**Background**

A maker of car diesel turbochargers needs a vacuum-operated wastegate actuator. It moves the turbocharger's control lever, and a solenoid valve feeds it from the engine's vacuum pump. If vacuum is lost, boost must fall by itself, so the rod must then go out.

**Goals**

- Rod drawn in by 0.5 to 3.5 mm at 17.4 kPa of vacuum and 9.8 to 12.8 mm at 62 kPa, as the existing engine control expects.
- The lever meets its own stop after 11 mm. The actuator has at least 13 mm of free travel, and at 80 kPa still pulls with 35 N at that stop.
- At least 20 N of return force at the rest position.
- Length adjustable by 5 mm each way, in steps of 0.25 mm or finer, with the lever connected.
- No leak at 80 kPa, the highest vacuum.

**Constraints**

- The lever has an 8 mm pin, square to a flat mounting pad. The rod line lies 36 mm above the pad.
- Looking from the pin towards the body, three M6 bolts stand 46.5 mm back and 21 mm left, 91 mm back and 4.5 mm right, and 97.5 mm back and 30.5 mm right.
- The compressor housing rises up to 20 mm above the pad within a 74 mm radius, centred 18.5 mm back and 57.7 mm right.
- From 120 mm behind the pin, a cylinder 90 mm across is free round the rod line. Overall length is at most 215 mm, mass at most 600 g.
- The rod must follow the pin up to 4 degrees off line in any direction.
- The hose has a 4 mm bore. It may be tugged sideways with 60 N, and a hand may press down on the body's rear with 150 N.
- Surroundings are at -40 to 125 °C, with vibration and salt spray. The turbine radiates from the upper right.
- Volume is 200,000 a year. This is a low-cost part, bought on price.
- The maker has automotive suppliers for castings, machining, moulding, pressings, springs, fasteners, joining and coating, and its own assembly lines.

The designer's answer:

## What the two vacuum points demand

The control calibration and the pull at the lever stop together fix the diaphragm area and the spring. I aim for 11.5 mm at 62 kPa and about 1.1 mm at 17.4 kPa, which leaves room for scatter at both points.

The spring rate is then about 0.0043 N/mm for each mm² of area. At 80 kPa and 11 mm, the pull left over is (0.080 - 0.062) × area plus 0.5 mm of spring rate, or 0.0202 N per mm². So 35 N needs at least 1,740 mm². I take 2,083 mm², an effective diameter of 51.5 mm, to leave some force for friction and the diaphragm's own stiffness.

- Full pull: 0.08 × 2,083 = 167 N. A seized lever takes all of it but the spring's share, at most 141 N; I size the eye for the full 167 N.
- Spring: 9 N/mm with 2.9 mm of preload, 26 N.
- Travel: (36.2 - 26) / 9 = 1.1 mm at 17.4 kPa and (129.1 - 26) / 9 = 11.5 mm at 62 kPa.
- Pull at 11 mm: 167 - 9 × 13.9 = 42 N.

With the same preload, a 10 N/mm spring leaves only 31 N at 11 mm. With a 6 N/mm spring the forces at 62 kPa balance only at 17.2 mm, well past the 12.8 mm allowed. An 8 N/mm spring with 29.5 N of preload pulls 49 N at 11 mm, but an error of 2.7 N at 17.4 kPa or 2.8 N at 62 kPa takes it outside the travel limits. The 9 N/mm spring allows 5.7 and 12 N, at the cost of 3.5 N of return force.

## Choices that shape the can

| Question | Taken | Alternative | Why it loses |
|---|---|---|---|
| Moving seal | Rolling diaphragm | Sliding piston seal | At 17.4 kPa only 5.7 N of friction is allowed before travel falls below 0.5 mm. Round 162 mm of seal that is 0.035 N/mm |
| | | Flat diaphragm | With a 75 mm bore and a 35 mm plate, 15 mm of travel stretches the 20 mm span to 25 mm |
| Rod swing | Ball-shaped guide | Fixed bush | 4 degrees moves the pin 8.6 mm; bending a 6 mm rod that far over 123 mm takes about 180 N |
| Can joint | Rolled lip | Six M4 screws | The flange grows from 71 to about 82 mm, with 1.2 million screws a year |
| Length setting | Captive nut | Eye screwed onto the rod | A flat eye fits the pin only every half turn, 0.5 mm, and must come off it |

## Diaphragm, piston and spring

The piston is 46 mm across in a 57 mm bore. The fold is 5.5 mm wide and the wall 0.85 mm thick, so the ratio is 6.5. An aramid ply on the vacuum side carries the pressure.

Metal stops set the rubber's squeeze. The cover's turned-down rim stands on the shell's flange, and the piston is riveted down onto the rod's hub. Both gaps are 1.6 mm for 2 mm beads, a 20% squeeze.

The spring has 2.8 mm wire, a 31 mm outside diameter and 3.1 active coils. At 15 mm it gives 161 N, and its shear stress is about 600 MPa with the curvature correction. It then stays 8.9 mm clear of solid. A bead on the piston and a boss in the cover centre it.

At rest the rod's collar lands on the guide. At 15 mm the piston's flared rim lands on the cover's step, so the lever's own stop always comes first.

## Letting the rod swing without losing it

The guide is a 13 mm ball between two conical seats, with 0.6 mm of end play so that scatter in the stacked sheets cannot pinch it. Its nose meets the retainer's mouth at 5 degrees. Only a 7.5 mm land bears on the rod. At full stroke the undersized part of the rod stops 1 mm short of that land.

Sideways the eye turns on its pin; up and down it must tilt on it. For 4 degrees its 3 mm thickness needs a hole of 8 / cos 4° + 3 × tan 4° = 8.23 mm, where 8.1 mm would bind beyond about 2 degrees. The hole is 8.3 mm, and at least 8.25 mm after coating.

## Holding the can and keeping heat off it

The vacuum pull presses the can against the bracket, so beyond the nuts' clamping force the studs see only the spring's return push and outside loads. A hand's 150 N acts 52 mm behind the bracket. Over the can's 26 mm seat radius this adds about 300 N, shared by two M6 studs. A stud plate spreads their heads over the 1 mm shell floor.

At the bracket's first bolt line the hand load gives 150 × 74 = 11.1 N m. A flat 3 mm section about 60 mm wide would see some 125 MPa; two gussets stiffen it further.

A 0.8 mm flared shield faces the turbine and is clamped by its floor. The air gap is about 1 mm at the crimp and 7.6 mm over the rear wall.

## Setting the length with the eye on its pin

The adjusting nut sits in a window of the eye end and carries it 1 mm per turn. A lock nut then squeezes the eye end's front strap against it. The length can go 7 mm shorter or 10 mm longer, with about 11 mm of thread engaged.

## Materials and processes at 200,000 a year

| Pieces | Material | Process | What it asks of the shape |
|---|---|---|---|
| Shell, cover | DC01, 1 mm | Deep draw, pierce, zinc | Even sheet, rounded corners, steps opening to the mouth |
| Heat shield | DC01, 0.8 mm | Draw, trim, pierce, zinc | Wall opening to the mouth |
| Bracket | DC01, 3 mm | Blank, form, trim, pierce, zinc | 3 mm inside bend, sloping gussets |
| Piston, clamp plate, stud plate, retainer | DC01, 1, 1.2, 1.5 and 0.6 mm | Draw, pierce, tumble, zinc | Outer cut edges away from rubber |
| Eye end, two like halves | DC01, 1.5 mm | Press, cut, laser weld, ream, zinc flake | Flat lands for welding |
| Rod | 23MnB4, about class 6.8 | Cold head, roll thread, zinc | Tip left soft for riveting |
| Studs | 23MnB4, class 8.8 | Cold head, roll, harden, zinc | Thread ends before the knurled neck |
| Nipple, adjusting nut | C10C | Cold form, drill or tap, zinc | Plain round forms |
| Guide | PPS-GF40 | Injection mould | Draft; gate sunk on a flat |
| Diaphragm | Silicone on aramid knit | Compression mould | Even wall, no undercut |
| Spring | Spring steel | Coil, grind, preset, sort by load, phosphate | Closed, ground ends |

The three M6 flange nuts are bought to DIN 6923: two serrated for mounting and one smooth for locking.

## Assembly from the shell's floor outwards

1. Braze the nipple into the cover and weld the eye end's halves, then plate or coat both.
2. Lay guide, retainer and stud plate in the shell and press the studs through.
3. Stack clamp plate, diaphragm and piston on the rod and rivet the tip.
4. Pass the rod through the guide, add spring and cover, roll the lip over and test for leaks.
5. Fit shield, bracket and mounting nuts, then the lock nut and the eye end with its adjusting nut.
6. Set the length and record travel against vacuum.

## Check against the brief

| Target | Verdict |
|---|---|
| Travel at 17.4 and 62 kPa | 1.1 and 11.5 mm at nominal sizes. Missed at the edge of scatter, by units that stray more than the margins of 5.7 and 12 N; the travel record must catch them |
| Free travel 13 mm | Met: 15 mm, up to 0.3 mm less when swung |
| 35 N at 11 mm | 42 N by calculation; the 7 N to spare is to be tested against friction, diaphragm stiffness and spring scatter |
| Return force 20 N | 26 N at the spring, which sends the rod out if vacuum is lost; to be tested at the eye |
| Adjustment | Met: 7 and 10 mm; a quarter turn is 0.25 mm |
| No leak at 80 kPa | To be tested on every unit |
| Pin, pad, bolts and housing | Met: rod line at 36 mm, 8.3 mm eye, 6.6 mm bolt holes, 2 mm clear of the housing |
| Body within 90 mm | Met: 81 mm over the shield's flare |
| Length 215 mm, mass 600 g | Met: 192 mm, or 202 mm at the longest setting, and about 500 g |
| Swing 4 degrees | Met by the guide, at 5 degrees, and by the eye: sideways it turns on the pin, and up and down its 8.3 mm hole exceeds the 8.23 mm needed. Not yet shown for the diaphragm's fold |
| Hose of 4 mm bore, tug of 60 N | The 5 mm barb suits the hose. The tug gives about 39 MPa in the nipple's stem; braze and cover to be tested |
| Hand load 150 N | Not shown: about 125 MPa in the bracket before the gussets help, and DC01 may yield from 140 MPa. The gusseted section must be worked out; the can's thin sheet to be tested |
| Heat, salt, vibration | To be tested |
| Low cost | Not costed; needs the suppliers' prices |

Five weak spots stay open:

- **Calibration:** at 17.4 kPa the margin is 5.7 N, and each 0.1 mm of error in the spring's fitted length takes 0.9 N of it. The final travel record must catch units outside the limits. Less preload would widen this margin but eat into the 6 N that the return force has to spare. Before release, the tolerances of spring load, sheet stack and diaphragm area must be summed; if they exceed the margin, shims must set the fitted length.
- **Fold:** at 4 degrees late in the stroke, the piston moves about 2.4 mm sideways. The fold narrows to 3.1 mm on one side, 3.7 times the wall. An endurance test at that swing must show that it lasts, or the piston must be narrower.
- **Guide play:** clearance in the bore lets the rod tilt about 2 degrees beyond the guide's stop, which narrows the fold further. With the eye free, 7 degrees late in the stroke would leave 1.3 mm for two walls of 0.85 mm, so the bore's clearance and draft must shrink.
- **Middle bolt:** it lies almost under the rod, so it needs a spanner from the side. I must ask the maker whether its line can do that.
- **Eye:** the room to tilt gives it about 0.3 mm of play on the pin. Its wear belongs in the vibration test, and whether the boost control bears the play is also a question for the maker.

design.py (build123d, millimetres) builds the pieces and their assembly, and ends with product, the parts list, where each made piece names the folder of its shop programs. Its other words: bodies: what moves as one, the first standing still; joins: how the copies of a body hold; joints: a tree, each at 0 in the pose drawn; after: joints that move first; holds_by: the pair that keeps a setting, or hand, or load; stops: copies that meet at the end of a range; springs: their two ends; order: each copy with the way it comes from, and how far; show: about six seconds of the product at work; stands: false if it is held, hung or bolted down; mounted: what a wall, door or bench holds; comes_out: pulls right out; slings: cloth or cord fast to two bodies; part_of: the larger machine; in_place: wound, tied or threaded where it sits; yearly: how many are made in a year; spec: the ratings, loads, sizes and flows of such a product; turn: leaves its place by turning.

FILE: design.py
"""Vacuum actuator for a turbocharger: vacuum draws the rod in, a spring sends it out."""
from math import cos, pi, radians, sin, sqrt, tan

from build123d import *


# The can's pieces lie about z, which runs rearward from the shell's floor; x points to the middle of the heat shield.
# A drawn piece is a list of rows along the middle of its sheet: (radius, z, bend radius).
AXIS_HEIGHT = 36
CLOCK = radians(45)  # the heat shield is turned so far from the vertical
STUD_Y = (20, -20)  # the studs lie level with the rod
STUDS = [(y * sin(CLOCK), y * cos(CLOCK)) for y in STUD_Y]
THREAD, PITCH, M6_CLEARANCE = 6, 1, 6.6  # M6 x 1
ROLL_D, TIP_CHAMFER = 5.25, 0.5  # blank for a rolled M6 thread, which stays within 6g when plated
STROKE, SWING = 15, 5  # the rod's travel, and its tilt in degrees each way

# Front shell and rear cover
CAN_T = 1
CAN_R, FLANGE_BEND, CRIMP_R, LIP_R = 29, 1.5, 35, 31
COVER_RIM_R = 33.7  # the cover's rim turns down round the outer bead, centres in the lip and stands on the shell's flange
RUBBER_T, RUBBER_GAP = 2, 1.6  # the diaphragm's two sealing beads, free and squeezed
SHELL_FLANGE = 26
COVER_FLANGE = SHELL_FLANGE + CAN_T + RUBBER_GAP
LIP = COVER_FLANGE + CAN_T
STEP_START, STEP_END, DOME_R, COVER_END = 46, 49.5, 23.5, 56.5
SOCKET_R, SOCKET_DEPTH, SOCKET_SLOPE, ROD_HOLE = 6.65, 2.7, radians(60), 9  # conical seat for the guide; the rod swings clear of the hole
VENT_D, VENT_Z = 3, 12
VENT_WAY = Vector(-cos(CLOCK), sin(CLOCK))  # straight down
BOSS_R, BOSS_FLAT_R, BOSS_H = 12, 7.5, 5  # centres the spring inside, and seats the nipple outside
FLOOR, BOSS_Z = CAN_T / 2, COVER_END - BOSS_H
SHELL = [(0, FLOOR - SOCKET_DEPTH), (SOCKET_R - SOCKET_DEPTH / tan(SOCKET_SLOPE), FLOOR - SOCKET_DEPTH, CAN_T), (SOCKET_R, FLOOR, 1.5),
         (CAN_R, FLOOR, 3), (CAN_R, SHELL_FLANGE, FLANGE_BEND), (CRIMP_R, SHELL_FLANGE, CAN_T)]
ROLLED_LIP = [(CRIMP_R, LIP, FLANGE_BEND + CAN_T), (LIP_R, LIP)]
COVER = [(0, BOSS_Z), (BOSS_FLAT_R, BOSS_Z, 2), (BOSS_R, COVER_END, 2), (DOME_R, COVER_END, 2.5), (DOME_R, STEP_END, 1.5),
         (CAN_R, STEP_START, 2.5), (CAN_R, COVER_FLANGE, FLANGE_BEND), (COVER_RIM_R, COVER_FLANGE, FLANGE_BEND), (COVER_RIM_R, SHELL_FLANGE + CAN_T / 2)]

# Nipple for a hose of 3.5 to 4 mm bore
NIPPLE_D, NIPPLE_BORE, NIPPLE_L = 5, 2.5, 12
BARB_L, NECK_D, NECK_L, SHOULDER_D, SHOULDER_L = 3, 4.2, 2.4, 8, 1.5
PORT_D, SPIGOT_D, SPIGOT_L = 4, 3.95, 2.5  # a close fit for copper; the nipple stands upright on its shoulder in the furnace
NIPPLE = [(0, -SPIGOT_L), (SPIGOT_D / 2, -SPIGOT_L), (SPIGOT_D / 2, 0), (SHOULDER_D / 2, 0), (SHOULDER_D / 2, SHOULDER_L),
          (NIPPLE_D / 2, SHOULDER_L), (NIPPLE_D / 2, NIPPLE_L - BARB_L + 1), (SPIGOT_D / 2, NIPPLE_L), (0, NIPPLE_L)]

# Heat shield
SHIELD_T = 0.8
SHIELD_FLOOR_R, SHIELD_R, SHIELD_RIM_R = 30, 37.5, 40.5
SHIELD_KNEE, SHIELD_L, SHIELD_FLARE = 29, 49, 4.5
SHIELD = [(0, -SHIELD_T / 2), (SHIELD_FLOOR_R, -SHIELD_T / 2, 3), (SHIELD_R, SHIELD_KNEE, 20),
          (SHIELD_R, SHIELD_L, SHIELD_FLARE), (SHIELD_R + SHIELD_FLARE + 0.5, SHIELD_L)]
SHIELD_CUT, SHIELD_CUT_R = [(-28, -2), (-12, 38), (1.5, 50)], 25  # the edges of its open side, as (x, z)

# Bracket, in the product's axes
BRACKET_T, BRACKET_BEND = 3, 3
SEAT_R, SEAT_HOLE = 28.5, 15
SEAT_FACE = SHIELD_T + BRACKET_T
EAR_R, HOLLOW_R = 7.5, 76  # the hollow clears the compressor housing
NEAR_EAR, MIDDLE_HOLE = (73.5, EAR_R - SEAT_R), (29, 4.5)
FAR_EAR = (22.5, 30.5)
GUSSET_Y, GUSSET_H, GUSSET_CREST, GUSSET_ROOT = 15, 8, 5.5, 3
GUSSETS = [(-GUSSET_Y, 38), (GUSSET_Y, 22)]  # (y, length)

# Ball-shaped rod guide
BALL_R, GUIDE_FRONT, NOSE_D, NOSE_L, GUIDE_DRAFT = 6.5, 4.1, 8.5, 9, 0.08
GUIDE_BORE, LAND_L = 6.2, 7.5  # only this land in the nose bears on the rod, and only plain shank reaches it
RELIEF_D, LEAD_IN = 7, 1  # room for the rod's thread at full stroke
GATE_FLAT = BALL_R - 0.6  # a flat between the two seats keeps the gate's vestige, 0.5 at most, inside the ball
PIVOT = FLOOR + (BALL_R + CAN_T / 2) / cos(SOCKET_SLOPE) - SOCKET_R * tan(SOCKET_SLOPE)

# Guide retainer: its shoulder is the ball's rear seat, and the mouth of its sleeve stops the swing
RETAINER_T, RETAINER_R, RETAINER_RIM_R, SLEEVE_R, RETAINER_HOLE = 0.6, 6.9, 10, 5.9, 9.9
SEAT_SLOPE, BALL_PLAY = radians(65), 0.6  # end play
RETAINER_Z, RETAINER_TOP = CAN_T + RETAINER_T / 2, PIVOT + NOSE_L - 1.5
SEAT_APEX = PIVOT + BALL_PLAY + (BALL_R + RETAINER_T / 2) / cos(SEAT_SLOPE)
RETAINER = [(0, RETAINER_TOP), (SLEEVE_R, RETAINER_TOP, 1), (SLEEVE_R, SEAT_APEX - SLEEVE_R * tan(SEAT_SLOPE), 1.5),
            (RETAINER_R, SEAT_APEX - RETAINER_R * tan(SEAT_SLOPE), 5), (RETAINER_R, RETAINER_Z, 1.2), (RETAINER_RIM_R, RETAINER_Z)]

# Stud plate and the studs' heads
PLATE_T, PLATE_R, PLATE_HOLE, PLATE_RISE_R, PLATE_FLAT_R = 1.5, 26, 16, 10.5, 12.5
PLATE_Z, PLATE_RISE = CAN_T + PLATE_T / 2, RETAINER_T - 0.03  # the raised middle pinches the retainer's flange
STUD_PLATE = [(0, PLATE_Z + PLATE_RISE), (PLATE_RISE_R, PLATE_Z + PLATE_RISE, 2), (PLATE_FLAT_R, PLATE_Z, 2), (PLATE_R, PLATE_Z)]
STUD_HEAD_D, STUD_HEAD_H, STUD_NECK_D, STUD_HOLE, STUD_L = 10, 2, 6.4, 6.3, 16
STUD_NECK_L = CAN_T + PLATE_T

# Rod
ROD_TIP, THREAD_L, TAPER_L = -62, 48.5, 1
THREAD_END = ROD_TIP + THREAD_L
COLLAR_D, COLLAR_H, COLLAR_Z = 11, 2, PIVOT + NOSE_L
HUB_D, HUB_HOLE, HUB_CHAMFER = 7, 7.2, 0.4  # the piston is riveted down on the hub, whose length sets the rubber's squeeze
PIN_D, PIN_HOLE, RIVET_D, RIVET_H = 4, 4.2, 7, 1.5

# Clamp plate and piston
WALL_T, WALL_NIP = 0.85, 0.05  # the diaphragm's wall, and how much plate and piston pinch it
CLAMP_T, CLAMP_R, CLAMP_RIM = 1.2, 21, 3.5
POCKET_R, POCKET_MOUTH_R, POCKET_DEPTH = 7, 9, RUBBER_GAP - WALL_T + WALL_NIP  # room for the diaphragm's inner bead
CLAMP_Z = COLLAR_Z + COLLAR_H + CLAMP_T / 2
CLAMP_FACE = CLAMP_Z + POCKET_DEPTH
CLAMP = [(0, CLAMP_Z), (POCKET_R, CLAMP_Z, 2), (POCKET_MOUTH_R, CLAMP_FACE, 2), (CLAMP_R, CLAMP_FACE, 3), (CLAMP_R, CLAMP_FACE - CLAMP_RIM)]
PISTON_T, PISTON_R, PISTON_CORNER = 1, 22.5, 3
FLARE, FLARE_L = radians(30), 2  # the skirt ends in a slight flare, whose edge stays clear of the fold at full swing
PISTON_RIM_R = PISTON_R + FLARE_L * tan(FLARE) + PISTON_T / 2 / cos(FLARE)
BEAD_R, BEAD_W, BEAD_H = 9.3, 2.9, 1.8  # centres the spring
CROWN = CLAMP_Z + CLAMP_T / 2 + RUBBER_GAP
PISTON_Z = CROWN + PISTON_T / 2
STEP_SLOPE = (STEP_END - STEP_START) / (CAN_R - DOME_R)
LANDING = STEP_START + (CAN_R - PISTON_RIM_R) * STEP_SLOPE - CAN_T / 2 * sqrt(1 + STEP_SLOPE**2)  # where the rim meets the cover
PISTON_RIM = LANDING - STROKE
PISTON = [(0, PISTON_Z), (BEAD_R - BEAD_W, PISTON_Z, 2), (BEAD_R, PISTON_Z + BEAD_H, 2), (BEAD_R + BEAD_W, PISTON_Z, 2),
          (PISTON_R, PISTON_Z, PISTON_CORNER), (PISTON_R, PISTON_RIM - FLARE_L, 3), (PISTON_R + (FLARE_L + 1) * tan(FLARE), PISTON_RIM + 1)]

# Diaphragm of silicone on a ply of aramid knit, 51.5 mm effective diameter
FABRIC_T, FOLD_R, FOLD_FOOT = 0.25, 3, 29.8  # at rest the fold's outer leg slopes at 45 degrees to its foot
CENTRE_HOLE, CENTRE_R = 6.4, 5.5  # the inner bead is tight on the rod's hub
RIM_R, RIM_W = 31.6, 2  # the outer bead
SKIRT_R, BORE_R = PISTON_R + (PISTON_T + FABRIC_T) / 2, CAN_R - (CAN_T + FABRIC_T) / 2
RIM_Z = (SHELL_FLANGE + COVER_FLANGE) / 2
WEB = [(CENTRE_R - 1, CROWN - FABRIC_T / 2), (SKIRT_R, CROWN - FABRIC_T / 2, PISTON_CORNER + SKIRT_R - PISTON_R),
       (SKIRT_R, RIM_Z + FOLD_FOOT - SKIRT_R, FOLD_R), (FOLD_FOOT, RIM_Z, 2), (RIM_R, RIM_Z)]

# Return spring, 9 N/mm with 26 N of preload: 1.1 mm of travel at 17.4 kPa, 11.5 mm at 62 kPa, all 15 mm at 77 kPa
SPRING_WIRE, SPRING_D, SPRING_COILS, SPRING_PRELOAD = 2.8, 31, 3.1, 2.89
SPRING_RATE = 81500 * SPRING_WIRE**4 / (8 * (SPRING_D - SPRING_WIRE) ** 3 * SPRING_COILS)  # N/mm
SPRING_Z = CROWN + PISTON_T
SPRING_L = COVER_END - CAN_T / 2 - SPRING_Z

# Eye end and adjusting nut, along x from the lock nut
EYE_START = 32.5
EYE_T, EYE_L, EYE_W, EYE_CORNER = 1.5, 95.5, 13, 5.5  # two like halves
EYE_HOLE, EYE_AT = 8.3, 87.5  # reamed through both halves, with room to tilt 4 degrees on the lever's 8 mm pin
YOKE_W, YOKE_L, YOKE_TAPER, YOKE_CORNER = 20.5, 23, 7, 3
CHANNEL_R, CHANNEL_ROOT, CHANNEL_L, RUN_OUT = 3.25, 1, 53, 18
WINDOW_AT, WINDOW_L, WINDOW_W, WINDOW_CORNER = 7.5, 12, 13, 0.8
WHEEL_D, WHEEL_L, WHEEL_CHAMFER = 12, 11.4, 0.5

# Flange nut M6, DIN 6923
NUT_FLATS, NUT_H, NUT_FLANGE_D, NUT_FLANGE_T = 10, 6, 14.2, 1.1

UP = (Align.CENTER, Align.CENTER, Align.MIN)


def section(rows, thickness):
    """Half section of a round piece of even thickness."""
    with BuildSketch(Plane.XZ) as wall:
        with BuildLine():
            FilletPolyline([row[:2] for row in rows], radius=[row[2] for row in rows[1:-1]])
        trace(line_width=thickness)
    return wall.sketch


def make_front_shell(lip=ROLLED_LIP):
    with BuildPart() as shell:
        revolve(section(SHELL + lip, CAN_T), Axis.Z)
        Hole(ROD_HOLE / 2)
        with Locations(STUDS):
            Hole(STUD_HOLE / 2)
        with Locations(Plane(VENT_WAY * CAN_R + (0, 0, VENT_Z), z_dir=VENT_WAY)):  # vent and drain
            Cylinder(VENT_D / 2, 4 * CAN_T, mode=Mode.SUBTRACT)
    return shell.part


def make_rear_cover():
    with BuildPart() as cover:
        revolve(section(COVER, CAN_T), Axis.Z)
        Hole(PORT_D / 2)  # port
    return cover.part


def make_hose_nipple():
    with BuildPart() as nipple:
        with BuildSketch(Plane.XZ):
            Polygon(NIPPLE, align=None)
            with Locations((NECK_D / 2, NIPPLE_L - BARB_L)):  # the neck behind the barb
                Rectangle(1, NECK_L, align=(Align.MIN, Align.MAX), mode=Mode.SUBTRACT)
        revolve(axis=Axis.Z)
        Hole(NIPPLE_BORE / 2)
    return nipple.part


def make_heat_shield():
    with BuildPart() as shield:
        revolve(section(SHIELD, SHIELD_T), Axis.Z)
        Cylinder(SHIELD_RIM_R, 3 * SHIELD_L, mode=Mode.INTERSECT)
        with BuildSketch(Plane.XZ):  # the open side
            with BuildLine():
                FilletPolyline(SHIELD_CUT, radius=SHIELD_CUT_R)
                Polyline(SHIELD_CUT[-1], (-2 * SHIELD_R, SHIELD_CUT[-1][1]), (-2 * SHIELD_R, SHIELD_CUT[0][1]), SHIELD_CUT[0])
            make_face()
        extrude(amount=2 * SHIELD_R, both=True, mode=Mode.SUBTRACT)
        Hole(SEAT_HOLE / 2)
        with Locations(STUDS):
            Hole(M6_CLEARANCE / 2)
    return shield.part


def bracket_form(grow):
    """The room inside the bracket's angle and over its two gussets, grown by so much."""
    with BuildPart() as form:
        with Locations((SEAT_FACE - grow, 0, BRACKET_T - grow)):
            Box(90 + grow, 100, 75 + grow, align=(Align.MIN, Align.CENTER, Align.MIN))
        fillet(form.edges().filter_by(Axis.Y).sort_by_distance((0, 0, 0))[0], BRACKET_BEND + grow)
        for y, length in GUSSETS:
            foot, top = Vector(SEAT_FACE + length, y, BRACKET_T), Vector(SEAT_FACE, y, BRACKET_T + GUSSET_H)
            with BuildSketch(Plane(foot, x_dir=(0, -1, 0), z_dir=top - foot)) as vee:
                apex = (GUSSET_CREST - grow) * sqrt(2) - GUSSET_CREST
                Polygon((0, apex), (-SEAT_R, apex - SEAT_R), (SEAT_R, apex - SEAT_R), align=None)
                fillet(vee.vertices().sort_by(Axis.Y)[-1], GUSSET_CREST - grow)
            extrude(amount=2 * length, both=True, mode=Mode.SUBTRACT)
            fillet(form.edges(Select.NEW), GUSSET_ROOT + grow)
    return form.part


def make_bracket():
    near, far = Vector(NEAR_EAR), Vector(FAR_EAR)
    rise = sqrt((HOLLOW_R + EAR_R) ** 2 - (far - near).length ** 2 / 4)
    hollow = (near + far) / 2 + (far - near).normalized().cross(Vector(0, 0, 1)) * rise  # tangent to both ears
    with BuildPart() as bracket:
        add(bracket_form(BRACKET_T))
        add(bracket_form(0), mode=Mode.SUBTRACT)
        with BuildSketch() as leg:
            Polygon((0, -SEAT_R), (near.X, -SEAT_R), near, hollow, far, (far.X, SEAT_R), (0, SEAT_R), align=None)
            with Locations(near, far):
                Circle(EAR_R)
            with Locations(hollow):
                Circle(HOLLOW_R, mode=Mode.SUBTRACT)
            fillet(leg.vertices().sort_by_distance((far.X - EAR_R, SEAT_R))[0], BRACKET_T)
            with Locations(near, far, MIDDLE_HOLE):
                Circle(M6_CLEARANCE / 2, mode=Mode.SUBTRACT)
        extrude(amount=AXIS_HEIGHT + SEAT_R, mode=Mode.INTERSECT)
        with BuildSketch(Plane.YZ):  # the can's seat
            Rectangle(4 * SEAT_R, AXIS_HEIGHT, align=(Align.CENTER, Align.MIN))
            with Locations((0, AXIS_HEIGHT)):
                Circle(SEAT_R)
                Circle(SEAT_HOLE / 2, mode=Mode.SUBTRACT)
                with Locations([(y, 0) for y in STUD_Y]):
                    Circle(M6_CLEARANCE / 2, mode=Mode.SUBTRACT)
        extrude(amount=near.X + EAR_R, mode=Mode.INTERSECT)
    return bracket.part


def make_stud_plate():
    with BuildPart() as plate:
        revolve(section(STUD_PLATE, PLATE_T), Axis.Z)
        Hole(PLATE_HOLE / 2)
        with Locations(STUDS):
            Hole(STUD_HOLE / 2)
    return plate.part


def make_stud():
    with BuildPart() as stud:
        Cylinder(STUD_HEAD_D / 2, STUD_HEAD_H, align=UP)
        chamfer(stud.edges().sort_by(Axis.Z)[-1], 0.3)
        Cylinder(STUD_NECK_D / 2, STUD_NECK_L, rotation=(180, 0, 0), align=UP)  # a straight knurl, whose teeth rise to 6.7
        with Locations((0, 0, -STUD_L)):
            Cylinder(ROLL_D / 2, STUD_L, align=UP)
            Cylinder(THREAD / 2, STUD_L - STUD_NECK_L - PITCH, align=UP)
        chamfer(stud.edges().sort_by(Axis.Z)[0], TIP_CHAMFER)
    return stud.part


def make_guide_retainer():
    with BuildPart() as retainer:
        revolve(section(RETAINER, RETAINER_T), Axis.Z)
        Hole(RETAINER_HOLE / 2)
    return retainer.part


def make_rod_guide():
    """A ball that tilts with the rod; the rod's collar comes to rest on its nose."""
    with BuildPart() as guide:
        Sphere(BALL_R)
        Cylinder(BALL_R + 1, 2 * GUIDE_FRONT, mode=Mode.INTERSECT)
        split(bisect_by=Plane.YZ.offset(GATE_FLAT), keep=Keep.BOTTOM)
        Cone(NOSE_D / 2 + GUIDE_DRAFT, NOSE_D / 2, NOSE_L, align=UP)
        with BuildSketch(Plane.XZ):  # relief, lead-in and land
            land = NOSE_L - LAND_L
            Polygon((0, -GUIDE_FRONT), (RELIEF_D / 2 + GUIDE_DRAFT, -GUIDE_FRONT), (RELIEF_D / 2, land - LEAD_IN),
                    (GUIDE_BORE / 2 + GUIDE_DRAFT, land), (GUIDE_BORE / 2, NOSE_L), (0, NOSE_L), align=None)
        revolve(axis=Axis.Z, mode=Mode.SUBTRACT)
    return guide.part


def make_rod(riveted=True):
    with BuildPart() as rod:
        with Locations((0, 0, ROD_TIP)):
            Cylinder(THREAD / 2, THREAD_L, align=UP)
            Cylinder(ROLL_D / 2, THREAD_L + PITCH, align=UP)  # one pitch of the blank stays unrolled
        chamfer(rod.edges().sort_by(Axis.Z)[0], TIP_CHAMFER)
        with Locations((0, 0, THREAD_END + PITCH)):
            Cone(ROLL_D / 2, THREAD / 2, TAPER_L, align=UP)
        with Locations((0, 0, COLLAR_Z)):
            Cylinder(THREAD / 2, COLLAR_Z - THREAD_END - PITCH - TAPER_L, rotation=(180, 0, 0), align=UP)
            Cylinder(COLLAR_D / 2, COLLAR_H, align=UP)
            Cylinder(HUB_D / 2, CROWN - COLLAR_Z, align=UP)
            chamfer(rod.edges().sort_by(Axis.Z)[-1], HUB_CHAMFER)
            Cylinder(PIN_D / 2, SPRING_Z - COLLAR_Z, align=UP)
        with Locations((0, 0, SPRING_Z)):
            head_d = RIVET_D if riveted else PIN_D
            Cylinder(head_d / 2, RIVET_H * (RIVET_D / head_d) ** 2, align=UP)
    return rod.part


def make_clamp_plate():
    with BuildPart() as plate:
        revolve(section(CLAMP, CLAMP_T), Axis.Z)
        Hole(HUB_HOLE / 2)
    return plate.part


def make_diaphragm_fabric():
    """The wall's skin on the vacuum side; it carries the pressure, and ends inside the beads."""
    with BuildPart() as fabric:
        revolve(section(WEB, FABRIC_T), Axis.Z)
    return fabric.part


def make_diaphragm():
    with BuildPart() as diaphragm:
        sides = section(WEB, 2 * WALL_T - FABRIC_T) - section(WEB, FABRIC_T)
        revolve(sides.faces().sort_by(Axis.Z)[0], Axis.Z)  # the rubber lies on the fabric's front
        with BuildSketch(Plane.XZ):  # the inner and outer bead, which seal
            with Locations((CENTRE_HOLE / 2, CROWN)):
                Rectangle(CENTRE_R - CENTRE_HOLE / 2, RUBBER_T, align=(Align.MIN, Align.MAX))
            with Locations((RIM_R, RIM_Z)):
                RectangleRounded(RIM_W, RUBBER_T, 0.5)
        revolve(axis=Axis.Z)
        add(make_diaphragm_fabric(), mode=Mode.SUBTRACT)
    return diaphragm.part


def make_piston():
    with BuildPart() as piston:
        revolve(section(PISTON, PISTON_T), Axis.Z)
        split(bisect_by=Plane.XY.offset(PISTON_RIM), keep=Keep.BOTTOM)
        Hole(PIN_HOLE / 2)
    return piston.part


def make_return_spring():
    with BuildPart() as spring:
        Cylinder(SPRING_D / 2, SPRING_L, align=UP)
        Hole(SPRING_D / 2 - SPRING_WIRE)
    return spring.part

def channel(grow):
    """What lies under the eye end's half-round channel and its run-out, grown by so much."""
    with BuildPart() as ridge:
        with BuildSketch(Plane.YZ) as arch:
            Circle(CHANNEL_R + grow)
            with Locations((0, grow)):
                Rectangle(2 * YOKE_W, 2 * CHANNEL_R + grow, align=(Align.CENTER, Align.MAX))
            fillet(arch.vertices().sort_by_distance((0, 0))[:2], CHANNEL_ROOT + EYE_T - grow)
        extrude(amount=CHANNEL_L)
        extrude(ridge.faces().sort_by(Axis.X)[-1], amount=RUN_OUT + 2, dir=(RUN_OUT, 0, -CHANNEL_R))
    return ridge.part

def make_eye_end_half():
    with BuildPart() as half:
        Box(EYE_L, YOKE_W, EYE_T, align=(Align.MIN, Align.CENTER, Align.MIN))
        add(channel(EYE_T))
        add(channel(0), mode=Mode.SUBTRACT)
        with BuildSketch() as outline:
            Polygon((0, 0), (EYE_L, 0), (EYE_L, EYE_W / 2), (YOKE_L + YOKE_TAPER, EYE_W / 2), (YOKE_L, YOKE_W / 2), (0, YOKE_W / 2), align=None)
            mirror(about=Plane.XZ)
            fillet(outline.vertices().filter_by(lambda v: v.X > 1 and abs(v.Y) > 1), EYE_CORNER)
            fillet(outline.vertices().filter_by(lambda v: v.X < 1 and abs(v.Y) > 1), YOKE_CORNER)
            with Locations((WINDOW_AT + WINDOW_L / 2, 0)):
                RectangleRounded(WINDOW_L, WINDOW_W, WINDOW_CORNER, mode=Mode.SUBTRACT)
            with Locations((EYE_AT, 0)):
                Circle(EYE_HOLE / 2, mode=Mode.SUBTRACT)
        extrude(amount=CHANNEL_R + EYE_T, mode=Mode.INTERSECT)
    return half.part


def make_adjusting_nut():
    with BuildPart() as nut:
        Cylinder(WHEEL_D / 2, WHEEL_L, align=UP)  # the knurl is drawn smooth
        chamfer(nut.edges().filter_by(GeomType.CIRCLE), WHEEL_CHAMFER)
        Hole(THREAD / 2)
    return nut.part


def make_flange_nut():
    # the mounting nuts have teeth under the flange
    with BuildPart() as nut:
        with BuildSketch():
            RegularPolygon(NUT_FLATS / 2, 6, major_radius=False)
        extrude(amount=NUT_H)
        Cone(0.475 * NUT_FLATS + sqrt(3) * NUT_H, 0.475 * NUT_FLATS, NUT_H, align=UP, mode=Mode.INTERSECT)  # takes the top corners off
        Cylinder(NUT_FLANGE_D / 2, NUT_FLANGE_T, align=UP)
        with Locations((0, 0, NUT_FLANGE_T)):
            Cone(NUT_FLANGE_D / 2, NUT_FLATS / 2, 0.9, align=UP)
        Hole(THREAD / 2)
    return nut.part


CAN = Plane((0, 0, AXIS_HEIGHT), x_dir=(0, sin(CLOCK), cos(CLOCK)), z_dir=(-1, 0, 0)).location
PORT = CAN * Pos(0, 0, BOSS_Z + CAN_T / 2)
EYE = Pos(EYE_START, 0, AXIS_HEIGHT)

if __name__ == "__main__":
    stud, nut, eye_half = make_stud(), make_flange_nut(), make_eye_end_half()
    assembly = Compound(children=[
        Location() * make_bracket(),  # Bracket-1
        CAN * make_heat_shield(),  # Heat shield-1
        CAN * make_front_shell(),  # Front shell-1
        CAN * make_rear_cover(),  # Rear cover-1
        PORT * make_hose_nipple(),  # Hose nipple-1
        CAN * make_stud_plate(),  # Stud plate-1
        *[CAN * Pos(x, y, STUD_NECK_L) * stud for x, y in STUDS],  # Stud
        *[CAN * Location((x, y, -SEAT_FACE), (180, 0, 0)) * nut for x, y in STUDS],  # Mounting nut
        CAN * make_guide_retainer(),  # Guide retainer-1
        CAN * Pos(0, 0, PIVOT) * make_rod_guide(),  # Rod guide-1
        CAN * make_rod(),  # Rod-1
        CAN * make_clamp_plate(),  # Clamp plate-1
        CAN * make_diaphragm(),  # Diaphragm-1
        CAN * make_diaphragm_fabric(),  # Diaphragm fabric-1
        CAN * make_piston(),  # Piston-1
        CAN * Pos(0, 0, SPRING_Z) * make_return_spring(),  # Return spring-1
        EYE * Rot(0, -90, 0) * nut,  # Lock nut-1
        EYE * Location((WINDOW_AT, 0, 0), (0, 90, 0)) * make_adjusting_nut(),  # Adjusting nut-1
        *[EYE * Rot(turn, 0, 0) * eye_half for turn in (0, 180)],  # Eye end half
    ])


def made(folder, material, finish, **more):
    return {"folder": folder, "material": material, "finish": finish, **more}


def thread(male, start, end):
    return [{"male": male, "d": THREAD, "pitch": PITCH, "from": [0, 0, start], "to": [0, 0, end]}]


def flange_nut(name, finish):
    return {"bought": name, "material": "steel, class 8", "finish": finish,
            "grams": 3.8, "threads": thread(False, 0, NUT_H)}


def on_axis(x):
    return [x, 0, AXIS_HEIGHT]


def fit(way, *steps):
    return [{"put": copies, "from": way, "travel": travel} for copies, travel in steps]


SHEET, WIRE, BOLT = "steel DC01", "cold-heading steel C10C", "bolt steel 23MnB4"
YELLOW, GREY, BLACK = "#a38f52 zinc steel", "#8c8f8a zinc steel", "blackened steel"  # black is zinc, zinc flake or phosphate
FRONT, REAR, ABOVE = [1, 0, 0], [-1, 0, 0], [0, 0, 1]
PER_MM = 360 / PITCH
BACK_OFF = EYE_START - NUT_H + THREAD_END  # the lock nut's way to the end of the thread
RUN_OFF = -ROD_TIP - EYE_START - WINDOW_AT + PITCH  # the adjusting nut's way off the rod
VACUUM = 0.8  # bar, at most
PULL = VACUUM / 10 * pi * ((SKIRT_R + BORE_R) / 2) ** 2  # N on the piston
END_PULL = PULL - SPRING_RATE * (SPRING_PRELOAD + STROKE)  # left at the eye: 141 N at rest, 42 N at the turbo's 11 mm stop, 6 N at the end
LOCKED = ["Lock nut-1", "Eye end half-1"]

product = {
    "name": "Turbocharger vacuum actuator",
    "yearly": 200000,
    "part_of": "turbocharger",
    "stands": False,
    "mounted": ["Bracket-1"],
    "pieces": {
        "Bracket": made("bracket", SHEET, GREY),
        "Heat shield": made("heat_shield", SHEET, YELLOW),
        "Front shell": made("front_shell", SHEET, YELLOW, set=True),
        "Rear cover": made("rear_cover", SHEET, YELLOW),
        "Hose nipple": made("hose_nipple", WIRE, YELLOW),
        "Stud plate": made("stud_plate", SHEET, GREY),
        "Stud": made("stud", BOLT, BLACK, threads=thread(True, -STUD_L, -STUD_NECK_L - PITCH)),
        "Mounting nut": flange_nut("serrated flange nut M6, class 8, black zinc plated, DIN 6923", BLACK),
        "Guide retainer": made("guide_retainer", SHEET, GREY),
        "Rod guide": made("rod_guide", "PPS-GF40", "black plastic"),
        "Rod": made("rod", BOLT, YELLOW, set=True, threads=thread(True, ROD_TIP, THREAD_END)),
        "Clamp plate": made("clamp_plate", SHEET, GREY),
        "Diaphragm": made("diaphragm", "silicone", "blue rubber"),
        "Diaphragm fabric": made("diaphragm_fabric", "fabric", "beige fabric"),
        "Piston": made("piston", SHEET, GREY),
        "Return spring": made("return_spring", "spring steel", BLACK),
        "Lock nut": flange_nut("flange nut M6, smooth, class 8, yellow zinc plated, DIN 6923", YELLOW),
        "Adjusting nut": made("adjusting_nut", WIRE, BLACK, threads=thread(False, 0, WHEEL_L)),
        "Eye end half": made("eye_end_half", SHEET, BLACK),
    },
    "bodies": {
        "can": ["Bracket-1"],
        "guide": ["Rod guide-1"],
        "rod": ["Rod-1", "Clamp plate-1", "Piston-1"],
        "lock nut": ["Lock nut-1"],
        "adjusting nut": ["Adjusting nut-1"],
        "eye end": ["Eye end half-1", "Eye end half-2"],
    },
    "joins": [
        ["Hose nipple-1", "Rear cover-1", "braze"],  # copper, in a furnace
        ["Eye end half-1", "Eye end half-2", "weld"],  # a laser seam along both edges
        *[[f"Stud-{n}", sheet, "press"] for n in (1, 2) for sheet in ("Stud plate-1", "Front shell-1")],  # the knurl cuts into both
        ["Front shell-1", "Rear cover-1", "crimp"],  # it shuts the diaphragm's outer bead in its groove
        ["Rod-1", "Piston-1", "stake"],  # the clamp plate and the diaphragm's middle are caught between collar and piston
        ["Diaphragm-1", "Diaphragm fabric-1", "overmould"],
    ],
    "joints": [
        # the rod twists only as far as the diaphragm gives; swung, the piston lands up to 0.3 mm sooner
        {"name": "swing", "type": "ball", "on": "can", "moves": "guide", "at": on_axis(-PIVOT), "axis": FRONT,
         "range": {"tilt": [-SWING, SWING], "lean": [-SWING, SWING], "turn": [-2, 2]}},
        {"name": "stroke", "type": "slide", "on": "guide", "moves": "rod", "at": on_axis(-PIVOT), "axis": REAR, "range": [0, STROKE]},
        # the end of the rod's thread stops the lock nut
        {"name": "lock", "type": "screw", "on": "rod", "moves": "lock nut", "at": on_axis(EYE_START), "axis": REAR, "pitch": PITCH, "range": [0, BACK_OFF * PER_MM]},
        # the length can be set 7 mm shorter with the full stroke, or 10 mm longer with the full thread
        {"name": "length", "type": "screw", "on": "rod", "moves": "adjusting nut", "at": on_axis(EYE_START + WINDOW_AT), "axis": FRONT, "pitch": PITCH,
         "range": [-BACK_OFF * PER_MM, RUN_OFF * PER_MM], "after": {"lock": BACK_OFF * PER_MM}, "holds_by": LOCKED, "comes_out": True},
        # the eye end turns on the rod, and the adjusting nut in its window carries it along
        {"name": "swivel", "type": "hinge", "on": "adjusting nut", "moves": "eye end", "at": on_axis(EYE_START + WINDOW_AT), "axis": FRONT,
         "after": {"lock": 360}, "holds_by": LOCKED},
    ],
    "stops": [
        *[{"joint": f"swing.{way}", "at": at, "between": ["Rod guide-1", "Guide retainer-1"]} for way in ("tilt", "lean") for at in (-SWING, SWING)],
        {"joint": "stroke", "at": 0, "between": ["Rod-1", "Rod guide-1"]},
        {"joint": "stroke", "at": STROKE, "between": ["Piston-1", "Rear cover-1"]},
        {"joint": "lock", "at": 0, "between": LOCKED},
    ],
    "springs": [{"copy": "Return spring-1", "from": ["rod", on_axis(-SPRING_Z)], "to": ["can", on_axis(-SPRING_Z - SPRING_L)]}],
    "slings": [[ply, "can", "rod"] for ply in ("Diaphragm-1", "Diaphragm fabric-1")],  # a rolling diaphragm, fast to can and rod, which never comes taut
    "order": [
        {"group": "cover", "steps": [{"put": ["Rear cover-1"]}, *fit(REAR, (["Hose nipple-1"], 10))]},
        {"group": "eye end", "steps": [{"put": ["Eye end half-2"]}, *fit(ABOVE, (["Eye end half-1"], 10), (["Adjusting nut-1"], 25))]},
        {"group": "diaphragm", "steps": [{"put": ["Diaphragm fabric-1"]}, {"put": ["Diaphragm-1"], "in_place": "poured"}]},
        {"group": "piston", "steps": [{"put": ["Rod-1"]},
                                      *fit(REAR, (["Clamp plate-1"], 10), (["@diaphragm"], 20), (["Piston-1"], 45))]},
        {"put": ["Front shell-1"]},
        *fit(REAR, (["Rod guide-1"], 40), (["Guide retainer-1"], 55), (["Stud plate-1"], 65), (["Stud-1", "Stud-2"], 85),
             (["@piston"], 100), (["Return spring-1"], 110), (["@cover"], 130)),
        *fit(FRONT, (["Heat shield-1"], 115), (["Bracket-1"], 125), (["Mounting nut-1", "Mounting nut-2"], 20), (["Lock nut-1"], 40),
             (["@eye end"], 50)),  # the eye end is wound on by its adjusting nut
    ],
    "spec": {
        "size": [192, None, None],
        "grams": 500,
        "work": [{"drive": "stroke", "by": "fluid", "out": "stroke", "travel": STROKE, "newtons": END_PULL, "rated": PULL}],  # the diaphragm drives the rod directly
        "loads": [{"in": "Rear cover-1", "bar": -VACUUM},
                  {"on": "Eye end half-1", "newtons": PULL, "way": FRONT, "at": on_axis(EYE_START + EYE_AT)},  # a seized lever
                  {"on": "Hose nipple-1", "newtons": 60, "way": [0, 0, -1], "at": (PORT * Pos(0, 0, NIPPLE_L - BARB_L)).position},  # a tug on the hose
                  {"on": "Rear cover-1", "newtons": 150, "way": [0, 0, -1], "at": [-BOSS_Z, 0, AXIS_HEIGHT + DOME_R]}],  # a hand leaning on the can
        "flows": [{"of": "air", "bar": -VACUUM, "in": (PORT * Pos(0, 0, NIPPLE_L / 2)).position, "out": on_axis(-STEP_START), "bore": NIPPLE_BORE}],
    },
    "show": [
        {"move": {"stroke": STROKE}, "seconds": 1.2},
        {"move": {"stroke": 0}, "seconds": 0.8},
        {"move": {"stroke": 11, "swing.tilt": 2}, "seconds": 1},
        {"move": {"stroke": 0, "swing.tilt": 0}, "seconds": 0.8},
        {"move": {"lock": 720}, "seconds": 0.6},
        {"move": {"length": -720, "swivel": 720}, "seconds": 1},
        {"move": {"length": 0, "swivel": 0}, "seconds": 0.6},
        {"move": {"lock": 0}, "seconds": 0.5},
    ],
}
